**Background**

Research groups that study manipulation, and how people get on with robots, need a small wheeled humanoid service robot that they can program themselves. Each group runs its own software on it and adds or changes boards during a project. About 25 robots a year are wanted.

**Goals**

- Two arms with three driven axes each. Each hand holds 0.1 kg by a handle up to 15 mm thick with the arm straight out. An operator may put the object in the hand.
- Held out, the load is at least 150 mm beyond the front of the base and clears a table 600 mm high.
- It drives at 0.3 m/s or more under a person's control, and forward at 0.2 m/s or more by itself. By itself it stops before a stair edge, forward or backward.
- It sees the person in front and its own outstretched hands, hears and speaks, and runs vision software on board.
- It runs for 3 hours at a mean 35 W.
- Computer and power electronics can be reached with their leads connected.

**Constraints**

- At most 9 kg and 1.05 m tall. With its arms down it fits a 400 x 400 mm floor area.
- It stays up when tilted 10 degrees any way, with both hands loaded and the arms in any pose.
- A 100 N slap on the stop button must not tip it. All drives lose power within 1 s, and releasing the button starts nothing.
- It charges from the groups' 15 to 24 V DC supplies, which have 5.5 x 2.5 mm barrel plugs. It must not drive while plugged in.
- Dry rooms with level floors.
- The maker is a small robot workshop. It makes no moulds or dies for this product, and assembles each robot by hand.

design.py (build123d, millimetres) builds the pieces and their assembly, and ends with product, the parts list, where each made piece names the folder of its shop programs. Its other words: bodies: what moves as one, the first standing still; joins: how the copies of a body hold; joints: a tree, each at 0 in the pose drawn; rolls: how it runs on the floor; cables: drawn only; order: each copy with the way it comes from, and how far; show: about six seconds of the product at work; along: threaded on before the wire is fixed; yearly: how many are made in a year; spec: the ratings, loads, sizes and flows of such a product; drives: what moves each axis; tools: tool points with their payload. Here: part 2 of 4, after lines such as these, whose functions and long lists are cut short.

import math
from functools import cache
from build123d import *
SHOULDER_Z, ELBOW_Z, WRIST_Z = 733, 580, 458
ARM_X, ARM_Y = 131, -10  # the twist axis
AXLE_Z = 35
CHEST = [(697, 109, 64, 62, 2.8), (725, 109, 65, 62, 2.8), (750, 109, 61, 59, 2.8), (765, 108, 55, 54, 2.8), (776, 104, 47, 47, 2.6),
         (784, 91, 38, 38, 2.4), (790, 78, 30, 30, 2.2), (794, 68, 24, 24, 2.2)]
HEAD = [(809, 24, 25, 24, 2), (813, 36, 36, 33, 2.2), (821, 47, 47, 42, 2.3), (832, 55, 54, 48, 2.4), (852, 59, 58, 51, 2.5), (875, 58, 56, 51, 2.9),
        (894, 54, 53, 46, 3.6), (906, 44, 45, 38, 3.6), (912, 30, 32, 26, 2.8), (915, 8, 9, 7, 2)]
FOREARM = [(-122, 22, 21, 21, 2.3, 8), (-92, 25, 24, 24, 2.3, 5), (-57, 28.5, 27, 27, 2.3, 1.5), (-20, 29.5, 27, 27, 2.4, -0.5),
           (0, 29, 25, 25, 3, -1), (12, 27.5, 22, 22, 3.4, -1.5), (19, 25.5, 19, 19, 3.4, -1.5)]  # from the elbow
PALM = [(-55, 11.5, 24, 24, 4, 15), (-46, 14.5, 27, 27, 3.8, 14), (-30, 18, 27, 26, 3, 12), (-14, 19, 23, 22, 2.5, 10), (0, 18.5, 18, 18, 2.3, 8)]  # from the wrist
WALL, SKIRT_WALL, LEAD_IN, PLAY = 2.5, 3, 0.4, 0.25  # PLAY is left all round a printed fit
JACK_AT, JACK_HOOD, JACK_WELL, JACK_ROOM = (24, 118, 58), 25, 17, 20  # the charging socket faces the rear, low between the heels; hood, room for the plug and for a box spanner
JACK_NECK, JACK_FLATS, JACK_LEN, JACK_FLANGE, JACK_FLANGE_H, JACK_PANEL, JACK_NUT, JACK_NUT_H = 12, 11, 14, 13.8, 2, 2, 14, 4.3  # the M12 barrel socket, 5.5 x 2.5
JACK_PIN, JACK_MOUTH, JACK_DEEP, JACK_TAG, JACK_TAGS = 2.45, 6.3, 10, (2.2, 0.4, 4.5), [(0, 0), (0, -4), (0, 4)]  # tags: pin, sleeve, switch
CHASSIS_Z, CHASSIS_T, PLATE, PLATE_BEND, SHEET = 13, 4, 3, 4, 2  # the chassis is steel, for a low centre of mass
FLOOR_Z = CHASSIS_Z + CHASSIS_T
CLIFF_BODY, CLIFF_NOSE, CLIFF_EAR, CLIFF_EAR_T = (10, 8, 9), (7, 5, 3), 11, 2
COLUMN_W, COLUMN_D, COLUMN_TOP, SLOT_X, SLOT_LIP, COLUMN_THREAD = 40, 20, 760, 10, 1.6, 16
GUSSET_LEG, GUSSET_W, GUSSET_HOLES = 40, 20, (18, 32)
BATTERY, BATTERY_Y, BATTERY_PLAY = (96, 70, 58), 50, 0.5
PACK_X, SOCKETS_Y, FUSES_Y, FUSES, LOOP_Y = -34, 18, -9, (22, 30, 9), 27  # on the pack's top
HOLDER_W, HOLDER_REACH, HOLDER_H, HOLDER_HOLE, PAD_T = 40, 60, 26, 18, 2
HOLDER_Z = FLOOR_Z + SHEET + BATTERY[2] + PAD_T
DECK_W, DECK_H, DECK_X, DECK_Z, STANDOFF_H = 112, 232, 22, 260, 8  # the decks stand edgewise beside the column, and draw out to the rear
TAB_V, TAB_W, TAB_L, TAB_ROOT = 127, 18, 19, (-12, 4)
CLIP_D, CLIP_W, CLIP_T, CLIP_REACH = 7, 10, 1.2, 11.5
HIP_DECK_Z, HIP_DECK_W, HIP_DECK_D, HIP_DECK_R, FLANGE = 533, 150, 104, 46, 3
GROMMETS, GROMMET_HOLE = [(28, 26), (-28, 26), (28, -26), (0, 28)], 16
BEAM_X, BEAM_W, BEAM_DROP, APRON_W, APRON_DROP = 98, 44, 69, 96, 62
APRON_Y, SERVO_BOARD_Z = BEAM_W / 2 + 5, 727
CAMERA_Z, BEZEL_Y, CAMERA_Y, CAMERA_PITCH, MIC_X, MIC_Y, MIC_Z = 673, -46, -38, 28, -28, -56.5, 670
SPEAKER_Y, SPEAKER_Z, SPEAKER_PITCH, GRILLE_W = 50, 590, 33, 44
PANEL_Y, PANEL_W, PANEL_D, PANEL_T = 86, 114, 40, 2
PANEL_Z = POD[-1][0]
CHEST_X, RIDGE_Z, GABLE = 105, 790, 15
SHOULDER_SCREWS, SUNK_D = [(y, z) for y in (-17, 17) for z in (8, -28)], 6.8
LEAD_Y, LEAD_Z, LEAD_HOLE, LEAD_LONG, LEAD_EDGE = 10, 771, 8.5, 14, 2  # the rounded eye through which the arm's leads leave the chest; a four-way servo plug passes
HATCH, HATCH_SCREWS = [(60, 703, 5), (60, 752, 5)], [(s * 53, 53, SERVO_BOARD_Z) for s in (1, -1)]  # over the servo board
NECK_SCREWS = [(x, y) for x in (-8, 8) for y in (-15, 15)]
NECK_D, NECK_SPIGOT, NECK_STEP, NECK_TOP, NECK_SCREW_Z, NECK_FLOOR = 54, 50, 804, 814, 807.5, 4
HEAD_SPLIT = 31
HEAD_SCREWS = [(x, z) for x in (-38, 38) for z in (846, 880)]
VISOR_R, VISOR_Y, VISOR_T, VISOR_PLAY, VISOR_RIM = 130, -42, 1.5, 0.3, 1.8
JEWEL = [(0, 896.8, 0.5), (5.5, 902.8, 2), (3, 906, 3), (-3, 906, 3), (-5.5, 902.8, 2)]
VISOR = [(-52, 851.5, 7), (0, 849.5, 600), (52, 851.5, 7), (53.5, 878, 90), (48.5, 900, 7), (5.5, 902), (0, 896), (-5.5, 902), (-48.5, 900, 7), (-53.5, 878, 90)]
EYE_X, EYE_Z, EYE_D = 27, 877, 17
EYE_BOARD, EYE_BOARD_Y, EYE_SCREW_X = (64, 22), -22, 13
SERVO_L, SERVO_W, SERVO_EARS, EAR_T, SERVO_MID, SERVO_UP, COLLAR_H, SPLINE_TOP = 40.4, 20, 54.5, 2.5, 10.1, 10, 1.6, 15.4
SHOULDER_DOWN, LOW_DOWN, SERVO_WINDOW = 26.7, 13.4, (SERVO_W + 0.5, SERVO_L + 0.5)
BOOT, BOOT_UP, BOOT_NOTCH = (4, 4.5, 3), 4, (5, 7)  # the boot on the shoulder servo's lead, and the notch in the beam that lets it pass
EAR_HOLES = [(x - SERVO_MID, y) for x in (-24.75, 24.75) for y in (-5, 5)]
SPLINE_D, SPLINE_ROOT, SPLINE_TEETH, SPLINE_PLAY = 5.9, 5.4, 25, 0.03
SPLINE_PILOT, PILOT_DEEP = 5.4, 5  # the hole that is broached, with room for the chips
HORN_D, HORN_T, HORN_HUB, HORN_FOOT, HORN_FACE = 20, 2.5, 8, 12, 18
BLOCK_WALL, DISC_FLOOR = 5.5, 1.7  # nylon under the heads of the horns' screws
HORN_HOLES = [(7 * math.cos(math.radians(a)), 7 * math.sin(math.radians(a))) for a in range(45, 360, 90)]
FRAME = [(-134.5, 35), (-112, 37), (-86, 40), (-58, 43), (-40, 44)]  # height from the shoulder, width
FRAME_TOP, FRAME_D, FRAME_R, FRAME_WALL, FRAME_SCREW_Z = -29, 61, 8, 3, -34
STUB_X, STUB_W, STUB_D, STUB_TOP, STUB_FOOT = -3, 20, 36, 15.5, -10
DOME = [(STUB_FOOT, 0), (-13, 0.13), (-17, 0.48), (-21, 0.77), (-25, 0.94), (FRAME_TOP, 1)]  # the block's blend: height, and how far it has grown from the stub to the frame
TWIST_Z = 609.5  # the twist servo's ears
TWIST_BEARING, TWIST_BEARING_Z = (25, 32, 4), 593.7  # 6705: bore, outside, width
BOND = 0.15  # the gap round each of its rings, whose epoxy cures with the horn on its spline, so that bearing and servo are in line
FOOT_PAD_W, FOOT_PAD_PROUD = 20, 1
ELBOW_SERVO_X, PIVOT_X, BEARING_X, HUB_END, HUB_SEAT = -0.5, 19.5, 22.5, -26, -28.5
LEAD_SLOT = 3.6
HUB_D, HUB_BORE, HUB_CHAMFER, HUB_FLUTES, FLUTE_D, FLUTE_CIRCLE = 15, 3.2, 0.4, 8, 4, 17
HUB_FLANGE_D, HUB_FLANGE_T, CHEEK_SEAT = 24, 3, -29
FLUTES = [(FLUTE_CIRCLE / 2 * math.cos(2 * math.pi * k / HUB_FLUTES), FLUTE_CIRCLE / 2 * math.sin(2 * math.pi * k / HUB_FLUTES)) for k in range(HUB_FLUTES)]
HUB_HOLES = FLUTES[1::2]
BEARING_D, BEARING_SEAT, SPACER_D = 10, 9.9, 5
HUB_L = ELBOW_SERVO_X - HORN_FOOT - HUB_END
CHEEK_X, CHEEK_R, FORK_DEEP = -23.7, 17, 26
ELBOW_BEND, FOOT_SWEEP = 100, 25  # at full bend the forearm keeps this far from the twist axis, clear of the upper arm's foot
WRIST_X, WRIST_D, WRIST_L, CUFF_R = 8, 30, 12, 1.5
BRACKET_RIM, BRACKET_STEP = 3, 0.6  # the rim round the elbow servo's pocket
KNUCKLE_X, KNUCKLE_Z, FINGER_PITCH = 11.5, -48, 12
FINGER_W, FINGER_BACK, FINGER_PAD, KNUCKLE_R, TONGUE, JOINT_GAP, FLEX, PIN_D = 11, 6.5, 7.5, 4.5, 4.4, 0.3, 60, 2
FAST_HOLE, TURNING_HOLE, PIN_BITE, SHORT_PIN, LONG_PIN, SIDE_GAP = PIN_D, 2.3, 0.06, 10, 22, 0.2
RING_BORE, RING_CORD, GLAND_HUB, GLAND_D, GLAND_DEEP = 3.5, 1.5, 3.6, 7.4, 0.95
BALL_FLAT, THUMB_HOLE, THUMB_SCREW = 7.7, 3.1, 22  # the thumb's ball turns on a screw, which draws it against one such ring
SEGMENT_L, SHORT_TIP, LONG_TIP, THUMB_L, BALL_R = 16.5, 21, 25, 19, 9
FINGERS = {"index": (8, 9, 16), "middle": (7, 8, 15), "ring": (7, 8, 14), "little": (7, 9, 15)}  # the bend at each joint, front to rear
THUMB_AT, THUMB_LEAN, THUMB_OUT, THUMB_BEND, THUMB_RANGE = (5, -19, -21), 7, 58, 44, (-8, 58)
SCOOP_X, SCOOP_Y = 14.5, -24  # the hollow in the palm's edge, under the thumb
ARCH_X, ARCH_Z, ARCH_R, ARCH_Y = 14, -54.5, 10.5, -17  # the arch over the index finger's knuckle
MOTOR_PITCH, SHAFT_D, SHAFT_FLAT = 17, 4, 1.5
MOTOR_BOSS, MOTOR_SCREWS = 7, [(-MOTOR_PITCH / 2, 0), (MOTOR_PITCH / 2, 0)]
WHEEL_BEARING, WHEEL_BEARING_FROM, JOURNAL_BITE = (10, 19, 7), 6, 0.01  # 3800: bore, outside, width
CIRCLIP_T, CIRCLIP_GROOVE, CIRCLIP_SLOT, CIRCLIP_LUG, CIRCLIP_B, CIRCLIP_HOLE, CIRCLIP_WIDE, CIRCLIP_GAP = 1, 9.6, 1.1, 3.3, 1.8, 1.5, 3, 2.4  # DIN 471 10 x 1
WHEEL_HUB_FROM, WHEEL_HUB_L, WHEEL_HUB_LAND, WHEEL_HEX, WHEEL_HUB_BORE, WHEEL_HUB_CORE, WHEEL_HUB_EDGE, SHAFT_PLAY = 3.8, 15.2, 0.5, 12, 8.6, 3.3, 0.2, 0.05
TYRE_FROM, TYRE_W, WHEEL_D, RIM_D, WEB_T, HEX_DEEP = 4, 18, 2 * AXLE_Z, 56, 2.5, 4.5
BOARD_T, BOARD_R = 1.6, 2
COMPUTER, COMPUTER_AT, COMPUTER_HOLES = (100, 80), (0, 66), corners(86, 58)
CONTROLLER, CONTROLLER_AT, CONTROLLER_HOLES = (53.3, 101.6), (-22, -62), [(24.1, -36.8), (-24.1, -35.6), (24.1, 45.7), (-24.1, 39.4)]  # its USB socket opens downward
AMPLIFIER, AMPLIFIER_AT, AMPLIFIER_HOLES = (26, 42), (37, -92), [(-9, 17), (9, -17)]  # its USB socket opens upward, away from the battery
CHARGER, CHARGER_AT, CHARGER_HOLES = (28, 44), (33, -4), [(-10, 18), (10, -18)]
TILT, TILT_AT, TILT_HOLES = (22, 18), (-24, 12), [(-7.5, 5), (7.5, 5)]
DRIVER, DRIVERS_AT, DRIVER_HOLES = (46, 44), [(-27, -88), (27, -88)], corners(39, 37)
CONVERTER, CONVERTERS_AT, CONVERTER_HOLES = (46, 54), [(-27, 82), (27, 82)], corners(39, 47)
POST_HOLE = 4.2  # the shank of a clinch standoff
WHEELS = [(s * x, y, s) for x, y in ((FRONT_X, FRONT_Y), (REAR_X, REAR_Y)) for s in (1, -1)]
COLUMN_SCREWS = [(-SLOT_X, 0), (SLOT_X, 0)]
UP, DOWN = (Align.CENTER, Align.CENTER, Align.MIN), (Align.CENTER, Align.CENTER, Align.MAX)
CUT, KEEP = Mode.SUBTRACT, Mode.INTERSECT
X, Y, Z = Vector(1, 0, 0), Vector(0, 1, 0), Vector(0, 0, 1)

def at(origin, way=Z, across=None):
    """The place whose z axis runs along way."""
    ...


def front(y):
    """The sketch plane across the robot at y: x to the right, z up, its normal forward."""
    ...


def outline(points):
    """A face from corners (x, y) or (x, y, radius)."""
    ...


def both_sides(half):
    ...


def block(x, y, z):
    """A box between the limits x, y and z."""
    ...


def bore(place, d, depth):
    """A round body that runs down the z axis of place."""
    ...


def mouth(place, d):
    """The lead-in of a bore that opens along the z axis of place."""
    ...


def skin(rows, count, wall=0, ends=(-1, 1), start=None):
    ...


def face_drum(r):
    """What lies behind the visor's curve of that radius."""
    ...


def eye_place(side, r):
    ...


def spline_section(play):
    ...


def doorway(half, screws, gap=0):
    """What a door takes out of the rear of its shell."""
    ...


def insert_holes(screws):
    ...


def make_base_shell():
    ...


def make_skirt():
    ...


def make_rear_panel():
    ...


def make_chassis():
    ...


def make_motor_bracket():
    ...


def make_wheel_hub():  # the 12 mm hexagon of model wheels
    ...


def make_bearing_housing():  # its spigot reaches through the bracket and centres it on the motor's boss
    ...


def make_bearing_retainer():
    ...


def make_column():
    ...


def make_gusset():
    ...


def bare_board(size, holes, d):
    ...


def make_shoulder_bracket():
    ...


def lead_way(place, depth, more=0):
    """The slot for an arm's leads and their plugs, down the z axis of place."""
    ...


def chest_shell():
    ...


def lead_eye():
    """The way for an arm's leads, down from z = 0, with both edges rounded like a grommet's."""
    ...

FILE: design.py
def make_chest():
    foot = CHEST[0][0]
    with BuildPart() as chest:
        add(chest_shell())
        add([doorway(HATCH, HATCH_SCREWS), *insert_holes(HATCH_SCREWS)], mode=CUT)
        add(bore(at((0, 0, RIDGE_Z + 1)), NECK_D + 0.6, 20), mode=CUT)
        for s in (1, -1):  # the walls slide down over the shoulder servos
            add(block((s * 90, s * 120), (-10.5, 10.5), (foot - 1, SHOULDER_Z + 10.6)), mode=CUT)
            add(block((s * 90, s * (CHEST_X - WALL + 0.2)), (-10.5, 10.5), (SHOULDER_Z, SHOULDER_Z + 19)), mode=CUT)
            add([bore(at((s * CHEST_X, y, SHOULDER_Z + z), s * X), 3.4, 10) for y, z in SHOULDER_SCREWS], mode=CUT)
            add(lead_eye().moved(at((s * CHEST_X, LEAD_Y, LEAD_Z), s * X)), mode=CUT)
            extrude(front(0) * outline([(s * (BEAM_X - 1), foot - 0.5), (s * (BEAM_X + 1.2), foot - 0.5), (s * (BEAM_X - 1), foot + 4)]), amount=BEAM_W / 2 + 2, both=True, mode=CUT)
    return chest.part


# ======== Head

def make_neck():
    foot = COLUMN_TOP + PLATE
    r, spigot, step, top = NECK_D / 2, NECK_SPIGOT / 2, NECK_STEP - foot, NECK_TOP - foot
    with BuildPart() as neck:
        with BuildSketch(Plane.XZ):
            Polygon((0, 0), (r, 0), (r, step), (spigot, step), (spigot, top - 1), (spigot - 1, top), (spigot - 5, top), (spigot - 5, step - 1),
                    (r - 3, step - 6), (r - 3, NECK_FLOOR), (0, NECK_FLOOR), align=None)
        revolve(axis=Axis.Z)
        add([bore(at((x, y, NECK_FLOOR)), 10.2, NECK_FLOOR) for x, y in COLUMN_SCREWS], mode=CUT)  # the heads of the beam's screws locate it
        add([bore(at((x, y, NECK_FLOOR)), 3.4, NECK_FLOOR) for x, y in NECK_SCREWS], mode=CUT)
        add(bore(at((0, r + 1, NECK_FLOOR + 6), Y), 9, 8), mode=CUT)  # the eyes' lead comes in here
        add([bore(at((s * spigot, 0, NECK_SCREW_Z - foot), s * X), 4, 6) for s in (1, -1)], mode=CUT)
    return neck.part


@cache
def head_shell():
    """The whole head, hollow, with the face plate and the four lugs on which it is parted."""
    face = block((-70, 70), (-70, -20), (838, 906)).cut(face_drum(VISOR_R - VISOR_T - WALL))
    lugs = [block((x - math.copysign(5, x), math.copysign(70, x)), (HEAD_SPLIT - 12, 60), (z - 5, z + 5)) for x, z in HEAD_SCREWS]
    return skin(HEAD, 18).cut(skin(HEAD, 18, WALL, ends=(WALL, -WALL)).cut(face, *lugs))


def visor_outline(grown):
    return outline([(x and x + math.copysign(grown, x), z + math.copysign(grown, z - EYE_Z), *r) for x, z, *r in VISOR])


def make_head_front():
    seat = VISOR_R - VISOR_T - 0.1
    window, rim = visor_outline(VISOR_PLAY), visor_outline(VISOR_PLAY + VISOR_RIM)
    with BuildPart() as head:
        add(head_shell())
        add(block((-70, 70), (HEAD_SPLIT, 70), (800, 920)), mode=CUT)
        with BuildSketch(Plane.YZ):  # the ledge under the visor
            add(outline([(VISOR_Y + 1, 853), (VISOR_Y + 1, 847), (VISOR_Y - 22, 840), (VISOR_Y - 22, 853)]))
        extrude(amount=49, both=True, mode=CUT)
        add((Solid.extrude(front(-20) * rim.face(), (0, -50, 0)) & face_drum(VISOR_R + 1.5)).cut(face_drum(seat - 2)))  # the bead round the visor
        add(Solid.extrude(front(-20) * window.face(), (0, -50, 0)).cut(face_drum(seat)), mode=CUT)
        extrude(front(VISOR_Y - 2) * outline(JEWEL), amount=9)  # the jewel on the brow, sunk inside its rim
        with BuildSketch(front(VISOR_Y - 11)):
            add(outline(JEWEL))
            offset(amount=-1)
        extrude(amount=-0.8, mode=CUT)
        add(bore(at((0, 0, NECK_TOP - 1)), NECK_D + 2, NECK_TOP - 1 - NECK_STEP))  # the collar
        add([bore(at((0, 0, NECK_TOP + 2)), NECK_SPIGOT + 2 * PLAY, 20), mouth(at((0, 0, NECK_STEP), -Z), NECK_SPIGOT + 2 * PLAY)], mode=CUT)
        for s in (1, -1):
            add([bore(at((s * (NECK_D / 2 + 0.5), 0, NECK_SCREW_Z), -s * X), 6.2, 8), bore(at((s * 30, 0, NECK_SCREW_Z), s * X), 3.4, 8)], mode=CUT)
            add([bore(eye_place(s, VISOR_R), EYE_D + 2.4, VISOR_T + 1.2), bore(eye_place(s, VISOR_R), EYE_D - 2, 8)], mode=CUT)
            add(bore(at((s * EYE_SCREW_X, EYE_BOARD_Y, EYE_Z), Y), 7, 16.5))
            add(bore(at((s * EYE_SCREW_X, EYE_BOARD_Y, EYE_Z), Y), 2.3, 10), mode=CUT)
        add([bore(at((x, HEAD_SPLIT, z), Y), d, deep) for x, z in HEAD_SCREWS for d, deep in ((4, 8), (7 + 2 * PLAY, 1.5))], mode=CUT)
    return head.part


def make_head_rear():
    with BuildPart() as cap:
        add(head_shell())
        add(block((-70, 70), (HEAD_SPLIT, 70), (800, 920)), mode=KEEP)
        add([bore(at((x, HEAD_SPLIT, z), Y), 7, 1.5) for x, z in HEAD_SCREWS])  # pilots
        add([bore(at((x, HEAD_SPLIT + 2.5, z), -Y), 6.4, 25) for x, z in HEAD_SCREWS], mode=CUT)
        add([bore(at((x, HEAD_SPLIT + 3, z), Y), 3.4, 6) for x, z in HEAD_SCREWS], mode=CUT)
    return cap.part


def make_visor():
    blank = Solid.extrude(front(-20) * outline(VISOR).face(), (0, -40, 0)) & face_drum(VISOR_R)
    with BuildPart() as visor:
        thicken(blank.faces().filter_by(GeomType.CYLINDER).sort_by(SortBy.AREA)[-1], amount=-VISOR_T)
        add([bore(eye_place(s, VISOR_R + 1), EYE_D, 5) for s in (1, -1)], mode=CUT)
    return visor.part


def make_eye_lens():
    with BuildPart() as lens:
        with BuildSketch(Plane.XZ):
            with BuildLine():
                rim = Polyline((0, 3.5), (0, 0), (EYE_D / 2 + 1, 0), (EYE_D / 2 + 1, 0.9), (EYE_D / 2 - 0.3, 0.9), (EYE_D / 2 - 0.3, 1.5))
                TangentArc(rim @ 0, rim @ 1, tangent=(1, 0))
            make_face()
        revolve(axis=Axis.Z)
    return lens.part


# ======== Arm

def make_shoulder_block():
    horn = BEAM_X + HORN_FACE - ARM_X
    inner, outer, wide = STUB_X - STUB_W / 2, STUB_X + STUB_W / 2, FRAME[-1][1]
    with BuildPart() as stub:
        for z, grown in DOME:
            x, w, d, r = (a + (b - a) * grown for a, b in ((STUB_X, 0), (STUB_W, wide - 0.6), (STUB_D, FRAME_D - 0.6), (3, FRAME_R)))
            with BuildSketch(Plane.XY.offset(z)):
                with Locations((x, 0)):
                    RectangleRounded(w, d, r)
        loft()
        with BuildSketch(Plane.XY.offset(STUB_FOOT)):
            with Locations((STUB_X, 0)):
                RectangleRounded(STUB_W, STUB_D, 3)
        extrude(amount=STUB_TOP - STUB_FOOT)
        fillet(stub.edges().group_by(Axis.Z)[-1], 1)
        with BuildSketch(Plane.XY.offset(FRAME_TOP)):  # the spigot, with a tab to each side
            RectangleRounded(wide - 2 * (FRAME_WALL + PLAY), FRAME_D - 2 * (FRAME_WALL + PLAY), FRAME_R - FRAME_WALL)
        extrude(amount=-4)
        chamfer(stub.edges().group_by(Axis.Z)[0], LEAD_IN)
        with BuildSketch(Plane.XY.offset(FRAME_TOP)):
            RectangleRounded(wide - 2 * (FRAME_WALL + PLAY), 14, 1)
        extrude(amount=-10)
        chamfer(stub.edges().group_by(Axis.Z)[0], LEAD_IN)
        add(bore(at((horn - 0.6, 0, 0), -X), HORN_D + 3, inner - horn + 1))  # the horn's seat
        add([bore(at((horn - 1, 0, 0), -X), HORN_D + 2 * PLAY, 1), mouth(at((horn - 0.6, 0, 0), -X), HORN_D + 2 * PLAY)], mode=CUT)
        add(bore(at((horn, 0, 0), -X), 7, 1), mode=CUT)
        add(block((horn + BLOCK_WALL, outer - WALL), (3 - STUB_D / 2, STUB_D / 2 - 3), (FRAME_TOP, STUB_TOP - WALL)), mode=CUT)
        add(block((-13, 13), (-21, 21), (FRAME_TOP - 11, FRAME_TOP + 6)), mode=CUT)
        add([bore(at((outer, y, z), X), d, deep) for y, z in HORN_HOLES for d, deep in ((3.2, STUB_W + 3), (6.2, 4))], mode=CUT)
        add([bore(at((s * wide / 2, 0, FRAME_SCREW_Z), s * X), 4, 10) for s in (1, -1)], mode=CUT)
        add(lead_way(at((inner + 1, 0, STUB_TOP + 4), (-0.6, 0, 0.8), Y), 14), mode=CUT)  # the leads come in here
    return stub.part


def frame_body(wall, foot):
    with BuildPart() as body:
        for z, w in FRAME:
            with BuildSketch(Plane.XY.offset(z)):
                RectangleRounded(w - 2 * wall, FRAME_D - 2 * wall, FRAME_R - wall)
        loft(ruled=True)
        extrude(body.faces().sort_by(Axis.Z)[-1], amount=FRAME_TOP - FRAME[-1][0])
        add(block((-30, 30), (-40, 40), (FRAME[0][0] - 1, foot)), mode=CUT)
    return body.part


def make_upper_arm():
    foot, floor = FRAME[0][0], TWIST_Z - EAR_T - SHOULDER_Z
    seat, (_, outside, width) = at((0, ARM_Y, TWIST_BEARING_Z - SHOULDER_Z), -Z), TWIST_BEARING
    front_windows = [[(17.5, -58, 9), (18.2, -31, 3)], [(12, floor + 0.5, 2), (15.3, -70, 8)]]
    rear_windows = [[(16, -70, 8), (17.5, -36, 4)], [(13, -104, 5), (15, -80, 6)], [(12, floor + 0.5), (12, floor + 3.5)]]
    side_windows = [(-66, -42), (-97, -76), (-123, -105)]
    with BuildPart() as frame:
        add(frame_body(0, foot))
        add(frame_body(FRAME_WALL, floor), mode=CUT)
        with BuildSketch(Plane.XY.offset(foot)):  # the pad under the lowest window
            with Locations((0, -FRAME_D / 2)):
                RectangleRounded(FOOT_PAD_W, 2 * FOOT_PAD_PROUD, 0.9 * FOOT_PAD_PROUD)
        extrude(amount=floor - foot)
        add(bore(at((0, ARM_Y, foot + 1)), outside + 2 * WALL, foot + 1 - seat.position.Z))  # the collar round the twist bearing
        add([bore(seat, outside + 2 * BOND, width), bore(seat, outside - 2, foot - seat.position.Z), mouth(seat, outside + 2 * BOND)], mode=CUT)
        for half in front_windows:
            extrude(front(-20) * outline(both_sides(half)), amount=15, mode=CUT)
        for half in rear_windows:
            extrude(front(20) * outline(both_sides(half)), amount=-15, mode=CUT)
        with BuildSketch(Plane.YZ):
            for low, high in side_windows:
                with Locations((0, (low + high) / 2)):
                    RectangleRounded(FRAME_D - 2 * FRAME_R - 1, high - low, 7)
        extrude(amount=30, both=True, mode=CUT)
        with BuildSketch(Plane.XY.offset(floor)):  # the twist servo lies in the floor
            with Locations((0, ARM_Y + SERVO_MID)):
                Rectangle(*SERVO_WINDOW)
        extrude(amount=foot - floor, mode=CUT)
        add([bore(at((x, ARM_Y - y, floor)), 2.3, 7.6) for y, x in EAR_HOLES], mode=CUT)
        with Locations(*[at((s * FRAME[-1][1] / 2, 0, FRAME_SCREW_Z), s * X) for s in (1, -1)]):
            CounterSinkHole(1.7, SUNK_D / 2, depth=FRAME_WALL + 1, counter_sink_angle=90)
    return frame.part


def make_elbow_bracket():
    horn, half, end = TWIST_Z - HORN_FACE - ELBOW_Z, SERVO_W / 2 + 0.25, ELBOW_SERVO_X + LOW_DOWN + 0.3
    shoulder, journal = TWIST_BEARING_Z - ELBOW_Z, TWIST_BEARING[0] - 2 * BOND
    with BuildPart() as bracket:
        for step, length in ((0, BRACKET_RIM), (BRACKET_STEP, end + 3 - ELBOW_SERVO_X)):
            with BuildSketch(Plane.YZ.offset(ELBOW_SERVO_X)):
                add(outline([(step - 19.5, -13, 11), (38.5, -13, 5), (38.5, 13, 5), (step - 19.5, 13, 11)]))
            extrude(amount=length)
        chamfer(bracket.edges().group_by(Axis.X)[-1], 1.2)
        add([bore(at((0, 0, shoulder)), journal + 2, shoulder - horn + 0.5), bore(at((0, 0, horn + 6)), journal, 6)])  # shoulder and journal for the twist bearing
        chamfer(bracket.edges().group_by(Axis.Z)[-1], LEAD_IN)
        add(bore(at((PIVOT_X, 0, 0), X), 10, 4))
        add(block((-20, end), (-SERVO_MID - 0.25, SERVO_L - SERVO_MID + 0.25), (-half, half)), mode=CUT)
        add(block((ELBOW_SERVO_X - 1, end - 1.5), (20, 40), (-LEAD_SLOT / 2, LEAD_SLOT / 2)), mode=CUT)  # open to the pocket's mouth: the servo's lead slides in with it
        add([bore(at((0, 0, horn + HORN_T)), HORN_D + 2 * PLAY, 4.5), bore(at((0, 0, horn + HORN_T + DISC_FLOOR), -Z), HORN_D + 1.5, 3),
             bore(at((0, 0, horn + 6)), HORN_HUB + 2 * PLAY, 40)], mode=CUT)
        add([bore(at((x, y, horn + 6)), 3.2, 5) for x, y in HORN_HOLES], mode=CUT)
        add([bore(at((ELBOW_SERVO_X, -y, z), -X), 2.3, 9) for y, z in EAR_HOLES], mode=CUT)
        add(bore(at((PIVOT_X, 0, 0), X), 4, 8), mode=CUT)
    return bracket.part


def make_elbow_hub():  # takes the 25-tooth servo spline
    with BuildPart() as hub:
        add([bore(at((0, 0, HUB_L)), HUB_D, HUB_L), bore(at((0, 0, HUB_L)), HUB_FLANGE_D, HUB_FLANGE_T)])
        chamfer(hub.edges().group_by(Axis.Z)[0] + hub.edges().group_by(Axis.Z)[-1], HUB_CHAMFER)
        add([bore(at((x, y, 0), -Z), FLUTE_D, HUB_L - HUB_FLANGE_T) for x, y in FLUTES], mode=CUT)
        add([bore(at((x, y, HUB_L)), 3, HUB_FLANGE_T) for x, y in HUB_HOLES], mode=CUT)
        extrude(spline_section(SPLINE_PLAY), amount=SPLINE_TOP - HORN_FOOT, mode=CUT)
        add([bore(at((0, 0, HUB_L)), HUB_BORE, HUB_L), bore(at((0, 0, 0), -Z), SPLINE_PILOT, PILOT_DEEP), mouth(at((0, 0, 0), -Z), SPLINE_D)], mode=CUT)
    return hub.part


def make_forearm():
    wrist, pocket = FOREARM[0][0], HUB_FLANGE_D + 2 * PLAY
    with BuildSketch() as side:
        with BuildLine():
            CenterArc((0, 0), CHEEK_R, 0, 180)
            Polyline((-CHEEK_R, 0), (-30, -FORK_DEEP - 6), (-30, wrist - 1), (30, wrist - 1), (30, -FORK_DEEP - 6), (CHEEK_R, 0))
        make_face()
        add(outline([(20, CHEEK_R + 0.1), (-FOOT_SWEEP, CHEEK_R + 0.1, 3), (-FOOT_SWEEP, 50), (20, 50)]), rotation=ELBOW_BEND, mode=CUT)  # the upper arm's foot turns here
    fork = [(CHEEK_X, -FORK_DEEP, 12), (BEARING_X, -FORK_DEEP, 12), (BEARING_X, 30), (CHEEK_X, 30)]
    hollow = skin(FOREARM, 10, WALL - 0.3) & block((-40, 40), (-40, 40), (wrist + WRIST_L + 2, -FORK_DEEP - WALL))
    hollow = hollow.cut(block((-40, 40), (-40, -10), (-FORK_DEEP - 3 * WALL, 0)))  # the wall under the cut for the upper arm's foot
    with BuildPart() as forearm:
        add(skin(FOREARM, 10))
        fillet(forearm.faces().sort_by(Axis.Z)[0].edges(), CUFF_R)
        extrude(Plane.YZ * side.sketch, amount=40, both=True, mode=KEEP)
        extrude(front(0) * outline(fork), amount=40, both=True, mode=CUT)
        add(hollow, mode=CUT)
        add(bore(at((0, 6, -FORK_DEEP + 2)), 16, 8), mode=CUT)
        add([bore(at((HUB_END, 0, 0), -X), pocket, 4), block((HUB_END, HUB_END + 4), (-pocket / 2, pocket / 2), (0, 30))], mode=CUT)  # the hub's flange slides in here
        with Locations(*[at((CHEEK_SEAT, y, z), -X) for y, z in HUB_HOLES]):  # countersunk screws leave no play
            CounterSinkHole(1.6, SUNK_D / 2, depth=4, counter_sink_angle=90)
        add([bore(at((HUB_SEAT, 0, 0), X), 6.5, 5), bore(at((CHEEK_X, 0, 0), X), 3.2, 10)], mode=CUT)
        add(bore(at((BEARING_X + 1, 0, 0), X), 15, 2.5))  # the bearing's shoulder
        add([bore(at((BEARING_X, 0, 0), -X), BEARING_SEAT, 10), mouth(at((BEARING_X + 5.3, 0, 0), X), BEARING_SEAT), bore(at((BEARING_X, 0, 0), X), 8, 0.6)], mode=CUT)
        add(bore(at((BEARING_X, 0, 0), X), SPACER_D + 0.6, 3), mode=CUT)  # the spacer goes in here, ahead of the bearing
        add([bore(at((WRIST_X, 0, wrist), -Z), WRIST_D + 2 * PLAY, WRIST_L + 0.5), bore(at((WRIST_X, 0, wrist), -Z), WRIST_D - 6, WRIST_L + 4)], mode=CUT)
        add(mouth(at((WRIST_X, 0, wrist), -Z), WRIST_D + 2 * PLAY), mode=CUT)
        add([bore(at((WRIST_X, 30, wrist + WRIST_L / 2), Y), d, deep) for d, deep in ((6.4, 11), (3.4, 20))], mode=CUT)
    return forearm.part


def make_right_forearm():
    return mirror(make_forearm(), Plane.YZ)


def make_right_elbow_bracket():
    return mirror(make_elbow_bracket(), Plane.YZ)


# ======== Hand. A finger's pins run along y, it hangs along -z and closes toward -x

def pin_hole(y, d, length, lead_in=LEAD_IN):
    """A pin's hole round y, with a lead-in at each end."""
    return [bore(at((0, y + length, 0), Y), d, 2 * length), *[mouth(at((0, y + s * (length / 2 + LEAD_IN - lead_in), 0), s * Y), d) for s in (1, -1)]]


def finger_bar(top, bottom):
    with BuildPart() as bar:
        with BuildSketch(Plane.XY.offset(bottom)):
            with Locations(((FINGER_BACK - FINGER_PAD) / 2, 0)):
                RectangleRounded(FINGER_BACK + FINGER_PAD, FINGER_W, 2.5)
        extrude(amount=top - bottom)
    return bar.part


def knuckle_waste(tongues, reach, back):
    """What is cut from the far end of a link round a pin at the origin. Tongues stay; the two faces beside them stop the next link."""
    rise, gland = 30 * math.tan(math.radians(FLEX / 2)), sleeve(GLAND_D, GLAND_HUB, -GLAND_DEEP, SIDE_GAP)
    with BuildPart() as waste:
        extrude(front(0) * outline([(0, 0), (-30, rise), (-30, -30), (back, -30), (back, 0)]), amount=reach, both=True)
        add(bore(at((0, reach, 0), Y), 2 * (KNUCKLE_R + JOINT_GAP), 2 * reach))
        add([bore(at((0, y + TONGUE / 2, 0), Y), 2 * KNUCKLE_R, TONGUE) for y in tongues], mode=CUT)
        for y in tongues:
            with BuildSketch(front(y)):
                add(outline([(0, 0), (9, 0), (9, 9), (-9, 9), (-9, 9 * rise / 30)]))
            extrude(amount=TONGUE / 2, both=True, mode=CUT)
        add([cut for y in tongues for cut in pin_hole(y, FAST_HOLE, TONGUE, 0.2)])
        add([gland.moved(at((0, y + s * TONGUE / 2, 0), s * Y)) for y in tongues for s in (1, -1)])
    return waste.part

@cache
def fork_waste():
    """What is cut from the near end of a link: two round cheeks stay."""
    half = TONGUE / 2 + SIDE_GAP
    with BuildPart() as waste:
        with BuildSketch(front(0)):
            add(outline([(0, 0), (10, 0), (10, 10), (-10, 10), (-10, -10 * math.tan(math.radians(FLEX / 2)))]))
            Circle(KNUCKLE_R, mode=CUT)
        extrude(amount=FINGER_W, both=True)
        add(bore(at((0, half, 0), Y), 2 * (KNUCKLE_R + JOINT_GAP), 2 * half))
        with BuildSketch():  # the lead-in that rides up over the O-rings
            Polygon((KNUCKLE_R - 1.1, 0.2 - half), (KNUCKLE_R + 0.1, -half - 0.6), (KNUCKLE_R + 0.1, half + 0.6), (KNUCKLE_R - 1.1, half - 0.2), align=None)
        revolve(axis=Axis((0, 0, 0), -Y), revolution_arc=180)
        add(pin_hole(0, TURNING_HOLE, FINGER_W))
    return waste.part


def make_finger_segment():
    with BuildPart() as segment:
        add(finger_bar(6, -SEGMENT_L - 6))
        add(fork_waste(), mode=CUT)
        add(knuckle_waste([0], FINGER_W, 10).moved(Pos(0, 0, -SEGMENT_L)), mode=CUT)
    return segment.part


def finger_tip(length):
    with BuildPart() as tip:
        add(finger_bar(6, -8))
        for z, x, thick, wide, r in ((-8, (FINGER_BACK - FINGER_PAD) / 2, FINGER_BACK + FINGER_PAD, FINGER_W, 2.5), (-length + 6, -0.8, 12.6, 10.4, 3.5),
                                     (-length + 2, -1, 9.6, 8.4, 3.5), (-length, -1, 4, 3.6, 1.6)):
            with BuildSketch(Plane.XY.offset(z)):
                with Locations((x, 0)):
                    RectangleRounded(thick, wide, r)
        loft()
        add(fork_waste(), mode=CUT)
    return tip.part


def make_short_tip():
    return finger_tip(SHORT_TIP)


def make_long_tip():
    return finger_tip(LONG_TIP)


def make_thumb_base():
    with BuildPart() as base:
        Sphere(BALL_R, rotation=(90, 0, 0))
        add(finger_bar(0, -THUMB_L - 6))
        add(knuckle_waste([0], FINGER_W, 10).moved(Pos(0, 0, -THUMB_L)), mode=CUT)
        for s in (1, -1):  # a flat with a pocket on each side: one takes the O-ring, the other the screw's head
            flat = at((0, s * BALL_FLAT, 0), s * Y)
            add([bore(flat * Pos(0, 0, 2), 2 * BALL_R, 2), bore(flat, GLAND_D - 0.4, GLAND_DEEP)], mode=CUT)
        add(bore(at((0, BALL_R, 0), Y), THUMB_HOLE, 2 * BALL_R), mode=CUT)
    return base.part


def thumb_place(side=1):
    """The thumb's pivot, from the wrist: the thumb hangs along -z and closes toward the fingers."""
    return Pos(side * THUMB_AT[0], *THUMB_AT[1:]) * Rot(0, side * THUMB_LEAN, 0) * Rot(0, 0, -90)


def finger_ys():
    return [(k - 1.5) * FINGER_PITCH for k in range(len(FINGERS))]


def make_palm():
    low, high = math.radians(THUMB_OUT + THUMB_RANGE[0]), math.radians(80)

    def along(angle, off, far):
        return far * math.sin(angle) + off * math.cos(angle), off * math.sin(angle) - far * math.cos(angle)

    sweep = [along(low, -FINGER_PAD, 0), along(low, -FINGER_PAD, 30), along(high, FINGER_BACK, 30), along(high, FINGER_BACK, 0)]
    with BuildPart() as socket:  # the ball's room; the thumb stops on its floor and its rim
        Sphere(BALL_R + 0.6, rotation=(0, 90, 0))
        add(bore(at((0, 0, 0), -X), 2 * BALL_R + 1.2, 20))
        extrude(front(0) * outline(sweep), amount=FINGER_W / 2 + 0.5, both=True)
        add(bore(at((0, BALL_FLAT + SIDE_GAP, 0), -Y), GLAND_D + 1, 3), mode=CUT)  # the pad that the O-ring presses on
        add([bore(at((0, 0, 0), -Y), 2.3, THUMB_SCREW - BALL_FLAT + 2), bore(at((0, 0, 0), Y), 6.5, 20)])  # the screw goes in from the hand's inside
    with BuildPart() as palm:
        add(skin(PALM, 8))
        add(bore(at((WRIST_X, 0, WRIST_L)), WRIST_D, WRIST_L))
        chamfer(palm.edges().group_by(Axis.Z)[-1], 0.8)
        add(knuckle_waste(finger_ys(), 30, FINGER_BACK + 1.5).moved(Pos(KNUCKLE_X, 0, KNUCKLE_Z)), mode=CUT)
        add(socket.part.moved(thumb_place()), mode=CUT)
        extrude(Plane.XY.offset(THUMB_AT[2]) * outline([(-20, SCOOP_Y), (SCOOP_X, SCOOP_Y, 2.5), (SCOOP_X, -40), (-20, -40)]), amount=-40, mode=CUT)
        add(bore(at((ARCH_X, ARCH_Y, ARCH_Z), Y), 2 * ARCH_R, 20) & block((KNUCKLE_X + FINGER_BACK - 2, 40), (-40, 0), (-70, 0)), mode=CUT)
        add((skin(PALM, 8, WALL) & block((-20, 40), (-40, 40), (KNUCKLE_Z + 11, -2))).cut(block((-20, 40), (-40, THUMB_AT[1] + BALL_R + 3), (-60, -8))), mode=CUT)
        add(bore(at((WRIST_X, 0, WRIST_L)), WRIST_D - 10, WRIST_L + 6), mode=CUT)
        add(bore(at((WRIST_X, WRIST_D / 2, WRIST_L / 2), Y), 4, 8), mode=CUT)
    return palm.part


def make_right_palm():
    return mirror(make_palm(), Plane.YZ)


# ======== Bought units

def servo_case(down):
    """Ears' underside on z = 0, output up, the long end toward -x."""
    with BuildPart() as case:
        with Locations((-SERVO_MID, 0, -down)):
            Box(SERVO_L, SERVO_W, SERVO_UP + down, align=UP)
        fillet(case.edges().filter_by(Axis.Z), 1)
        with BuildSketch():
            with Locations((-SERVO_MID, 0)):
                RectangleRounded(SERVO_EARS, SERVO_W, 1.6)
            with Locations(*EAR_HOLES):
                Circle(1.7, mode=CUT)  # with their brass eyelets
        extrude(amount=EAR_T)
        with BuildSketch(Plane.XY.offset(SERVO_UP)):
            Circle(6.5)
            with Locations((-8, 0)):
                Circle(5)
        extrude(amount=COLLAR_H)
        add(bore(at((0, 0, SERVO_UP + COLLAR_H)), SPLINE_D + 0.1, 4), mode=CUT)
    return case.part


def make_shoulder_servo():
    with BuildPart() as servo:
        add(servo_case(SHOULDER_DOWN))
        with Locations(((SERVO_L + BOOT[0]) / 2 - SERVO_MID, 0, BOOT_UP - SHOULDER_DOWN)):
            Box(*BOOT)
    return servo.part


def make_low_servo():
    with BuildPart() as servo:
        add(servo_case(LOW_DOWN))
        with Locations((-SERVO_L / 2 - SERVO_MID, 0, BOOT_UP - LOW_DOWN)):
            Box(3, *BOOT[1:], mode=CUT)  # the lead leaves here
    return servo.part


def make_servo_output():
    with BuildPart() as output:
        add(bore(at((0, 0, SERVO_UP + COLLAR_H + 0.2)), SPLINE_D, 4.15))
        extrude(Plane.XY.offset(SPLINE_TOP) * spline_section(-0.01), amount=-4)
        add(bore(at((0, 0, SPLINE_TOP)), 3, 6), mode=CUT)
    return output.part


def make_servo_horn():  # in the servo's coordinates
    with BuildPart() as horn:
        add([bore(at((0, 0, HORN_FACE)), HORN_D, HORN_T), bore(at((0, 0, HORN_FACE)), HORN_HUB, HORN_FACE - HORN_FOOT)])
        extrude(Plane.XY.offset(SPLINE_TOP) * spline_section(SPLINE_PLAY), amount=-4, mode=CUT)
        add([bore(at((0, 0, HORN_FACE)), 6.2, 1.7), bore(at((0, 0, HORN_FACE)), 3.2, 4)] + [bore(at((x, y, HORN_FACE)), 3, HORN_T) for x, y in HORN_HOLES], mode=CUT)
    return horn.part


def make_wheel_motor():  # 25 mm gear motor: two M3 holes 17 apart, flatted 4 mm shaft
    with BuildPart() as motor:
        for top, d, length in ((2.5, MOTOR_BOSS, 2.5), (0, 25, 23), (-23, 24.4, 31), (-54, 12, 3), (-57, 24, 9)):  # boss, gearbox, motor, neck, encoder
            add(bore(at((0, 0, top)), d, length))
        add(block((-6, 6), (10, 15), (-65, -58)))  # its socket
        add([bore(at((0, 0, 2.5)), SHAFT_D + 0.05, 10)] + [bore(at((x, y, 0)), 3, 5) for x, y in MOTOR_SCREWS], mode=CUT)
    return motor.part


def make_wheel_shaft():
    with BuildPart() as shaft:
        add(bore(at((0, 0, 12)), SHAFT_D - 0.02, 19.4))
        add(block((-3, 3), (SHAFT_FLAT, 3), (4, 13)), mode=CUT)
    return shaft.part


def make_wheel_bearing_inner():
    with BuildPart() as ring:
        add(sleeve(12.9, WHEEL_BEARING[0], 0, WHEEL_BEARING[2]))
        chamfer(ring.edges().filter_by(GeomType.CIRCLE).group_by(SortBy.RADIUS)[0], 0.3)
    return ring.part


def make_wheel_bearing_outer():  # with its two seals
    _, outside, width = WHEEL_BEARING
    with BuildPart() as ring:
        add([sleeve(outside, 16.8, 0, width), sleeve(17, 13.1, 0.4, width - 0.4)])
        chamfer(ring.edges().filter_by(GeomType.CIRCLE).group_by(SortBy.RADIUS)[-1], 0.3)
    return ring.part


def make_circlip():  # DIN 471 10 x 1, sprung into its groove
    inner, eye = CIRCLIP_GROOVE / 2, CIRCLIP_GAP / 2 + CIRCLIP_WIDE / 2
    with BuildPart() as ring:
        with BuildSketch() as flat:
            with Locations((0, 0.2 * CIRCLIP_B)):
                Circle(inner + 0.8 * CIRCLIP_B)
            with Locations((-eye, -0.6 * inner), (eye, -0.6 * inner)):
                Rectangle(CIRCLIP_WIDE, inner + CIRCLIP_LUG, align=(Align.CENTER, Align.MAX))
            Circle(inner + CIRCLIP_LUG, mode=KEEP)
            Circle(inner, mode=CUT)
            Rectangle(CIRCLIP_GAP, inner + 2 * CIRCLIP_LUG, align=(Align.CENTER, Align.MAX), mode=CUT)
            fillet(flat.vertices(), 0.15 * CIRCLIP_B)
            down = math.sqrt((inner + CIRCLIP_LUG - CIRCLIP_HOLE) ** 2 - eye ** 2)
            with Locations((-eye, -down), (eye, -down)):
                Circle(CIRCLIP_HOLE / 2, mode=CUT)
        extrude(amount=CIRCLIP_T)
    return ring.part


def make_cliff_sensor():  # its lenses look down from the nose; the ear lies along +x
    with BuildPart() as sensor:
        Box(*CLIFF_BODY, align=UP)
        with BuildSketch():
            with Locations((CLIFF_EAR / 2 + 2, 0)):
                SlotCenterToCenter(CLIFF_EAR - 4, CLIFF_BODY[1])
            with Locations((CLIFF_EAR, 0)):
                Circle(1.6, mode=CUT)
        extrude(amount=CLIFF_EAR_T)
        with BuildSketch():
            RectangleRounded(*CLIFF_NOSE[:2], 1)
        extrude(amount=-CLIFF_NOSE[2])
        add([bore(at((x, 0, -CLIFF_NOSE[2]), -Z), 2.6, 0.5) for x in (-1.7, 1.7)], mode=CUT)
    return sensor.part


def make_wheel_rim():
    web = WHEEL_HUB_FROM + WHEEL_HUB_L
    with BuildPart() as rim:
        add(bore(at((0, 0, TYRE_FROM + TYRE_W)), RIM_D, TYRE_W))
        add([bore(at((0, 0, web)), RIM_D - 5, TYRE_W), bore(at((0, 0, web + WEB_T), -Z), RIM_D - 5, 2)], mode=CUT)
        add(bore(at((0, 0, web)), 19, HEX_DEEP))
        with BuildSketch(Plane.XY.offset(web)):
            RegularPolygon(WHEEL_HEX / 2 + 0.05, 6, major_radius=False)
        extrude(amount=-HEX_DEEP, mode=CUT)
        with BuildSketch(Plane.XY.offset(web)):
            Circle(2.1)
            with PolarLocations(17.5, 6):
                Circle(5.5)
        extrude(amount=WEB_T, mode=CUT)
    return rim.part


def make_tyre():
    with BuildPart() as tyre:
        with BuildSketch(Plane.XZ):
            add(outline([(RIM_D / 2, TYRE_FROM), (WHEEL_D / 2, TYRE_FROM, 4), (WHEEL_D / 2, TYRE_FROM + TYRE_W, 4), (RIM_D / 2, TYRE_FROM + TYRE_W)]))
        revolve(axis=Axis.Z)
    return tyre.part


def make_battery():
    with BuildPart() as pack:
        Box(*BATTERY, align=UP)
        fillet(pack.edges(), 4)
        with Locations((PACK_X, SOCKETS_Y, BATTERY[2])):  # its power and charging sockets
            Box(20, 8, FUSES[2] - 1, align=UP)
        with BuildSketch(front(LOOP_Y)):  # its lifting loop
            with Locations((0, BATTERY[2])):
                RectangleRounded(36, 24, 8)
                RectangleRounded(33, 21, 6.5, mode=CUT)
        extrude(amount=4, both=True)
    return pack.part


def make_battery_pad():
    with BuildPart() as pad:
        Box(HOLDER_W - 4, HOLDER_REACH - 14, PAD_T, align=UP)
    return pad.part


def module(size, holes, d, parts):
    """A bought board with its tall parts as (x, y, width, depth, height)."""
    with BuildPart() as board:
        add(bare_board(size, holes, d))
        for x, y, w, depth, h in parts:
            with Locations((x, y, BOARD_T)):
                Box(w, depth, h, align=UP)
    return board.part


def fins(x, y, count, length, height):
    return [(x, y, 3 * count - 2, length, 3)] + [(x + 3 * k - 1.5 * (count - 1), y, 1, length, height) for k in range(count)]


def make_computer():
    return module(COMPUTER, COMPUTER_HOLES, 2.75, [(0, -13, 70, 45, 7), (-30, 33, 9, 14, 11), (-14, 33, 17, 14, 17), (4, 31.5, 14, 17, 16), (21, 31.5, 14, 17, 16), (46, 0, 5, 48, 8.5)])


def make_computer_sink():
    with BuildPart() as sink:
        for x, y, w, depth, h in fins(0, -13, 20, 40, 17):
            with Locations((x, y, BOARD_T + 7)):
                Box(w, depth, h, align=UP)
    return sink.part


def make_controller():
    return module(CONTROLLER, CONTROLLER_HOLES, 3.2, [(-10, -43, 12, 15.6, 11), (13, -44, 9, 13.6, 11), (0, 8, 14, 14, 1.2), (24.1, 4, 2.5, 68, 8.5), (-24.1, 2, 2.5, 62, 8.5), (0, 48.3, 40, 5, 8.5)])


def make_amplifier():
    return module(AMPLIFIER, AMPLIFIER_HOLES, 3.2, [(2, 17.5, 9, 7, 4), (0, 0, 10, 6, 1.8), (-2, -17.5, 10, 7, 9)])


def make_tilt_sensor():
    return module(TILT, TILT_HOLES, 3.2, [(0, 1, 4, 4, 1), (0, -6.5, 18, 4, 6)])


def make_charger():
    return module(CHARGER, CHARGER_HOLES, 3.2, [(3, 18, 11, 8, 10), (0, 0, 13, 13, 8), (-3, -18, 14, 8, 10)])


def make_motor_driver():
    return module(DRIVER, DRIVER_HOLES, 3.2, [(0, -18, 28, 8, 9), (0, 18, 11, 8, 10), (-20.5, 0, 5, 16, 8.5), (20.5, 0, 5, 16, 8.5), *fins(0, 0, 8, 18, 12)])


def make_converter():
    return module(CONVERTER, CONVERTER_HOLES, 3.2, [(0, -23, 11, 8, 10), (0, 23, 11, 8, 10), (0, 0, 15, 20, 14), *fins(-16, 0, 4, 32, 16), *fins(16, 0, 4, 32, 16)])


def make_camera():  # 38 x 38 board; the lens looks along +z from its front face
    with BuildPart() as camera:
        with BuildSketch():
            RectangleRounded(38, 38, 2)
            with GridLocations(CAMERA_PITCH, CAMERA_PITCH, 2, 2):
                Circle(1.2, mode=CUT)
        extrude(amount=-BOARD_T)
        Box(16, 16, 9, align=UP)
        add([bore(at((0, 0, 20)), 14, 12), bore(at((0, 0, 23)), 16.6, 5)])
        add([bore(at((0, 0, 23)), 12, 1.2), bore(at((0, 0, 22)), 5, 1)], mode=CUT)
        add([block((-6, 6), (-19, -13), (-6, -1)), block((-18, -14), (-8, -2), (-5, -1))])  # USB and microphone sockets
    return camera.part


def make_microphone():
    with BuildPart() as capsule:
        Cylinder(3, 2.7, align=DOWN)
    return capsule.part


def make_speaker():  # the flange's front on z = 0
    with BuildPart() as speaker:
        with BuildSketch():
            RectangleRounded(40, 40, 3)
            with GridLocations(SPEAKER_PITCH, SPEAKER_PITCH, 2, 2):
                Circle(1.6, mode=CUT)
        extrude(amount=-1.5)
        with BuildSketch(Plane.XZ):
            Polygon((0, -1), (18, -1), (12, -9.5), (15, -9.5), (15, -19.5), (0, -19.5), align=None)
        revolve(axis=Axis.Z)
        Cone(5, 16.5, 6, align=DOWN, mode=CUT)
        add(block((-6, 6), (-19.5, -12), (-7, -5)))  # its terminals
    return speaker.part


def make_stop_body():  # the panel's front on z = 0
    with BuildPart() as body:
        Cylinder(10, 5, align=UP)
        fillet(body.edges().group_by(Axis.Z)[-1], 1.2)
        Cylinder(8, 9.5, align=DOWN)
        add(bore(at((0, 0, 5)), 13.4, 5), mode=CUT)
    return body.part


def make_stop_head():
    with BuildPart() as head:
        add(bore(at((0, 0, 27)), 30, 14))
        fillet(head.edges().group_by(Axis.Z)[-1], 7)
        add(bore(at((0, 0, 14)), 13.2, 10))
    return head.part


def make_stop_contacts():
    with BuildPart() as contacts:
        add([block((-10, 10), (-10, 10), (-15.5, -9.5)), block((-8.7, 8.7), (-8.9, 8.9), (-28, -15))])
        add([block((x - 1.4, x + 1.4), (-7, -6.5), (-34, -27)) for x in (-4.4, 4.4)])
    return contacts.part


def panel_nut(d, across, height):
    with BuildPart() as nut:
        with BuildSketch(Plane.XY.offset(-PANEL_T)):
            RegularPolygon(across / 2, 6, major_radius=False)
            Circle(d / 2, mode=CUT)
        extrude(amount=-height)
    return nut.part


def make_switch_body():
    with BuildPart() as body:
        Cylinder(13, 2.2, align=UP)
        fillet(body.edges().group_by(Axis.Z)[-1], 1.1)
        Cylinder(11.35, 17, align=DOWN)
        for s in (1, -1):  # sprung wings
            extrude(front(0) * outline([(s * 10, -1.6), (s * 11.4, -1.6), (s * 11.4, -2.05), (s * 12, -2.05), (s * 11, -16), (s * 10, -16)]), amount=2, both=True)
        Sphere(9.8, mode=CUT)
        add([block((-3.15, 3.15), (y - 0.4, y + 0.4), (-25, -16)) for y in (-3.5, 3.5)])
    return body.part


def make_switch_rocker():
    with BuildPart() as rocker:
        Sphere(9.65)
        extrude(Plane.YZ * outline([(-11, -4), (11, -4), (11, 6), (0, 2), (-11, 2)]), amount=11, both=True, mode=KEEP)
    return rocker.part


def make_reset_body():
    with BuildPart() as body:
        Cylinder(7, 1.5, align=UP)
        chamfer(body.edges().group_by(Axis.Z)[-1], 0.8)
        add([bore(at((0, 0, 0)), 12, 12), bore(at((0, 0, 0)), 10, 18), *[block((x - 0.25, x + 0.25), (-1.1, 1.1), (-23, -17)) for x in (-2.5, 2.5)]])
        add(bore(at((0, 0, 1.5)), 9.2, 4.1), mode=CUT)
    return body.part


def make_reset_button():
    with BuildPart() as button:
        add(bore(at((0, 0, 3.5)), 9, 4.5))
        fillet(button.edges().group_by(Axis.Z)[-1], 0.25)
    return button.part


def make_fuse_holder():  # two blade fuses lie under its lid
    with BuildPart() as holder:
        Box(*FUSES, align=UP)
        fillet(holder.edges().filter_by(Axis.Z), 2)
        chamfer(holder.edges().group_by(Axis.Z)[-1], 0.8)
    return holder.part


def make_jack_body():  # the flange's seat on z = 0
    with BuildPart() as body:
        Cylinder(JACK_NECK / 2, JACK_LEN, align=DOWN)
        Box(JACK_NECK, JACK_FLATS, 2 * JACK_LEN, mode=KEEP)
        Cylinder(JACK_FLANGE / 2, JACK_FLANGE_H, align=UP)
        chamfer(body.edges().group_by(Axis.Z)[-1], 0.5)
        with Locations((0, 0, JACK_FLANGE_H)):
            Cylinder(JACK_MOUTH / 2, JACK_DEEP, align=DOWN, mode=CUT)
    return body.part


def make_jack_metal():
    wide, thick, long = JACK_TAG
    with BuildPart() as metal:
        with Locations((0, 0, JACK_FLANGE_H - JACK_DEEP)):
            Cylinder(JACK_PIN / 2, JACK_DEEP - 1, align=UP)
        fillet(metal.edges().group_by(Axis.Z)[-1], 0.3 * JACK_PIN)
        for x, y in JACK_TAGS:
            with Locations((x, y, -JACK_LEN - long / 2)):
                Box(wide, thick, long)
            with Locations(Location((x, y, -JACK_LEN - 0.65 * long), (90, 0, 0))):
                Cylinder(0.28 * wide, 2, mode=CUT)  # wire eye
    return metal.part


def make_jack_nut():
    with BuildPart() as nut:
        with BuildSketch(Plane.XY.offset(-JACK_PANEL)):
            RegularPolygon(JACK_NUT / 2, 6, major_radius=False, rotation=30)
            Circle(JACK_NECK / 2 + 0.02, mode=CUT)
        extrude(amount=-JACK_NUT_H)
    return nut.part


def make_grommet():
    with BuildPart() as grommet:
        with BuildSketch(Plane.XZ):
            add(outline([(6, 2, 1), (6, -4, 1), (10.5, -4, 1), (10.5, -SHEET), (GROMMET_HOLE / 2, -SHEET), (GROMMET_HOLE / 2, 0), (10.5, 0), (10.5, 2, 1)]))
        revolve(axis=Axis.Z)
    return grommet.part


# ======== Fasteners

def screw(section, d, length, key, key_top, key_deep):
    with BuildPart() as body:
        with BuildSketch(Plane.XZ):
            Polygon((0, -length), (0.38 * d, -length), (d / 2, 0.12 * d - length), *section, (0, section[-1][1]), align=None)
        revolve(axis=Axis.Z)
        with BuildSketch(Plane.XY.offset(key_top)):
            RegularPolygon(key / 2, 6, major_radius=False)
        extrude(amount=-key_deep, mode=CUT)
    return body.part


@cache
def button_screw(d, length):  # ISO 7380
    r, h, key = {2.5: (2.35, 1.5, 1.5), 3: (2.85, 1.65, 2), 4: (3.8, 2.2, 2.5), 5: (4.75, 2.75, 3)}[d]
    return screw([(d / 2, 0), (r, 0), (r, 0.15 * h), (0.8 * r, 0.65 * h), (0.45 * r, h)], d, length, key, h, 0.6 * h)


@cache
def cap_screw(d, length):  # ISO 4762 M3
    r, key = 2.75, 2.5
    return screw([(d / 2, 0), (r, 0), (r, 0.9 * d), (r - 0.1 * d, d)], d, length, key, d, 0.55 * d)


@cache
def sunk_screw(length):  # ISO 10642 M3
    return screw([(1.5, -1.86), (3.36, 0)], 3, length, 2, 0, 1.2)


@cache
def tapping_screw(d, length):  # pan head, cross recess
    r, h = 0.95 * d, 0.83 * d
    with BuildPart() as body:
        with BuildSketch(Plane.XZ):
            Polygon((0, -length), (0.1 * d, -length), (d / 2, 0.8 * d - length), (d / 2, 0), (r, 0), (r, 0.55 * h), (0.65 * r, h), (0, h), align=None)
        revolve(axis=Axis.Z)
        with Locations((0, 0, h)):
            Box(d, 0.2 * d, h, mode=CUT)
            Box(0.2 * d, d, h, mode=CUT)
    return body.part


@cache
def sleeve(outer, inner, low, high):
    """Inserts, standoffs, spacers and bearing rings."""
    with BuildPart() as ring:
        with BuildSketch(Plane.XY.offset(low)):
            Circle(outer / 2)
            Circle(inner / 2, mode=CUT)
        extrude(amount=high - low)
    return ring.part


def make_clinch_nut():  # M4
    with BuildPart() as nut:
        add([sleeve(7.9, 4, 0, 2), sleeve(5.4, 4, -0.9, 0)])
    return nut.part


def make_slot_nut():  # its shoulders on z = 0, the slot along x
    with BuildPart() as nut:
        extrude(Plane.YZ * outline(both_sides([(4, -3.1), (5, -2.1), (5, 0), (2.9, 0), (2.9, 1.3)])), amount=5, both=True)
        with Locations((3.6, 0, -3.1)):  # the sprung ball that keeps it in place without its screw
            Sphere(1.3)
        add(bore(at((0, 0, 2)), 4, 6), mode=CUT)
    return nut.part


def make_cable_clip():  # the cables run along y, the screw is at +x
    r, b, end = (CLIP_D + CLIP_T) / 2, 1 + CLIP_T / 2, CLIP_REACH + 5
    loop_z, leg_z = r + CLIP_T / 2, 1.5 * CLIP_T + 0.2
    fall = math.degrees(math.asin((loop_z - leg_z - b) / (r + b)))
    bend_x = (r + b) * math.cos(math.radians(fall))
    with BuildPart() as band:
        with BuildLine(Plane.XZ) as path:
            Line((end, CLIP_T / 2), (0, CLIP_T / 2))
            CenterArc((0, loop_z), r, -90, -270 - fall)
            CenterArc((bend_x, leg_z + b), b, 180 - fall, 90 + fall)
            Line((bend_x, leg_z), (end, leg_z))
        with BuildSketch(Plane(origin=(end, 0, CLIP_T / 2), x_dir=Y, z_dir=-X)):
            Rectangle(CLIP_W, CLIP_T)
        sweep(path=path.line)
        with Locations((CLIP_REACH, 0)):
            Cylinder(2.2, 10, mode=CUT)
        fillet(band.edges().filter_by(Axis.Z).group_by(Axis.X)[-1], 0.4 * CLIP_W)
    return band.part


def spring_pin(length, d=FAST_HOLE):
    """ISO 13337 as fitted in a hole of d, down from z = 0."""
    r = (d + PIN_BITE) / 2
    with BuildPart() as pin:
        with BuildSketch(Plane.XZ):
            Polygon((r - 0.2, 0), (r - 0.1, 0), (r, -0.3), (r, 0.3 - length), (r - 0.1, -length), (r - 0.2, -length), align=None)
        revolve(axis=Axis.Z)
        add(block((-0.12, 0.12), (-d, 0), (-length, 0)), mode=CUT)
    return pin.part


def make_friction_ring():
    with BuildPart() as ring:
        Torus((RING_BORE + RING_CORD) / 2, RING_CORD / 2)
    return ring.part


# ======== Places. Of each pair the left comes first

SIDES = {1: "left", -1: "right"}
LOGIC = at((DECK_X, 0, DECK_Z), X, Y)
POWER = at((-DECK_X, 0, DECK_Z), -X, -Y)
APRON = at((0, APRON_Y, SERVO_BOARD_Z), Y, -X)
PANEL = Pos(0, PANEL_Y, PANEL_Z + PANEL_T)
CAMERA = at((0, CAMERA_Y, CAMERA_Z), -Y, X)
SPEAKER = at((0, SPEAKER_Y, SPEAKER_Z), Y, -X)
EYES = at((0, EYE_BOARD_Y + BOARD_T, EYE_Z), -Y, X)
JACK = at(JACK_AT, Y)
TRAY = Pos(0, BATTERY_Y, FLOOR_Z)
PACK_TOP = FLOOR_Z + SHEET + BATTERY[2]
AXLES = [at((x, y, AXLE_Z), s * X, s * Y) for x, y, s in WHEELS]
GUSSETS = [at((s * COLUMN_W / 2, 0, z), way, s * X) for z, way in ((FLOOR_Z, Z), (HIP_DECK_Z, -Z)) for s in SIDES]
GUSSET_SEATS = [g * at((0, 0, z), X, Z) for g in GUSSETS for z in GUSSET_HOLES]
DECK_SEATS = [at((s * SLOT_X, COLUMN_D / 2, DECK_Z + v), Y, Z) for s in SIDES for v in (-TAB_V, TAB_V)]
HOLDER_SEATS = [at((s * SLOT_X, COLUMN_D / 2, HOLDER_Z + HOLDER_HOLE), Y, Z) for s in SIDES]
CLIPS = [at((x, s * COLUMN_D / 2, z), s * Y, way * X) * Pos(-CLIP_REACH, 0, 0) for x, s, z, way in ((-SLOT_X, 1, 215, -1), (-SLOT_X, 1, 470, 1), (SLOT_X, -1, 470, -1), (-SLOT_X, 1, 450, -1))]
CLIP_SEATS = [clip * at((CLIP_REACH, 0, 0), Z, Y) for clip in CLIPS]
COLUMN_SEATS = GUSSET_SEATS + DECK_SEATS + HOLDER_SEATS + CLIP_SEATS
SHOULDERS = [at((s * BEAM_X, 0, SHOULDER_Z), s * X, Z) for s in SIDES]
TWISTS = [at((s * ARM_X, ARM_Y, TWIST_Z), -Z, -Y) for s in SIDES]
ELBOWS = [at((s * (ARM_X + ELBOW_SERVO_X), ARM_Y, ELBOW_Z), -s * X, -Y) for s in SIDES]
PIVOTS = [at((s * ARM_X, ARM_Y, ELBOW_Z), s * X, Z) for s in SIDES]
WRISTS = [Pos(s * ARM_X, ARM_Y, WRIST_Z) for s in SIDES]
KNUCKLES = [w * Pos(s * KNUCKLE_X, 0, KNUCKLE_Z) for s, w in zip(SIDES, WRISTS)]
THUMBS = [w * thumb_place(s) * Rot(0, -THUMB_OUT, 0) for s, w in zip(SIDES, WRISTS)]
THUMB_TIPS = [t * Pos(0, 0, -THUMB_L) * Rot(0, THUMB_BEND, 0) for t in THUMBS]


def finger_places(knuckle, side, y, bends):
    """The three pins of one finger."""
    first = knuckle * Pos(0, y, 0) * Rot(0, 0, 0 if side > 0 else 180) * Rot(0, bends[0], 0)
    second = first * Pos(0, 0, -SEGMENT_L) * Rot(0, bends[1], 0)
    return first, second, second * Pos(0, 0, -SEGMENT_L) * Rot(0, bends[2], 0)


DIGITS = [(s, name, bends, finger_places(k, s, y, bends)) for s, k in zip(SIDES, KNUCKLES) for y, (name, bends) in zip(finger_ys(), FINGERS.items())]
LONG_FINGERS = ("middle", "ring")


def on(place, spots, z):
    return [place * Pos(x, y, z) for x, y in spots]


def across(place, off, side=1):
    """The place so far along the y axis of place, on that side and facing outward."""
    return place * at((0, side * off, 0), side * Y)


if __name__ == "__main__":
    base_shell, skirt, rear_panel, chassis, column = make_base_shell(), make_skirt(), make_rear_panel(), make_chassis(), make_column()
    motor_bracket, wheel_hub, gusset = make_motor_bracket(), make_wheel_hub(), make_gusset()
    wheel_motor, wheel_shaft, wheel_rim, tyre, cliff_sensor = make_wheel_motor(), make_wheel_shaft(), make_wheel_rim(), make_tyre(), make_cliff_sensor()
    housing, retainer, inner_ring, outer_ring, circlip = make_bearing_housing(), make_bearing_retainer(), make_wheel_bearing_inner(), make_wheel_bearing_outer(), make_circlip()
    slot_nut, clinch_nut, grommet, motor_driver, converter = make_slot_nut(), make_clinch_nut(), make_grommet(), make_motor_driver(), make_converter()
    shoulder_bracket, shoulder_servo, low_servo, output, horn = make_shoulder_bracket(), make_shoulder_servo(), make_low_servo(), make_servo_output(), make_servo_horn()
    shoulder_block, upper_arm, elbow_hub, clip, eye_lens = make_shoulder_block(), make_upper_arm(), make_elbow_hub(), make_cable_clip(), make_eye_lens()
    segment, short_tip, long_tip, thumb_base = make_finger_segment(), make_short_tip(), make_long_tip(), make_thumb_base()
    insert, big_insert, standoff, small_standoff = sleeve(4, 3, -4, 0), sleeve(5, 4, -6, 0), sleeve(POST_HOLE, 3, 0, STANDOFF_H), sleeve(POST_HOLE, 2.5, 0, STANDOFF_H)
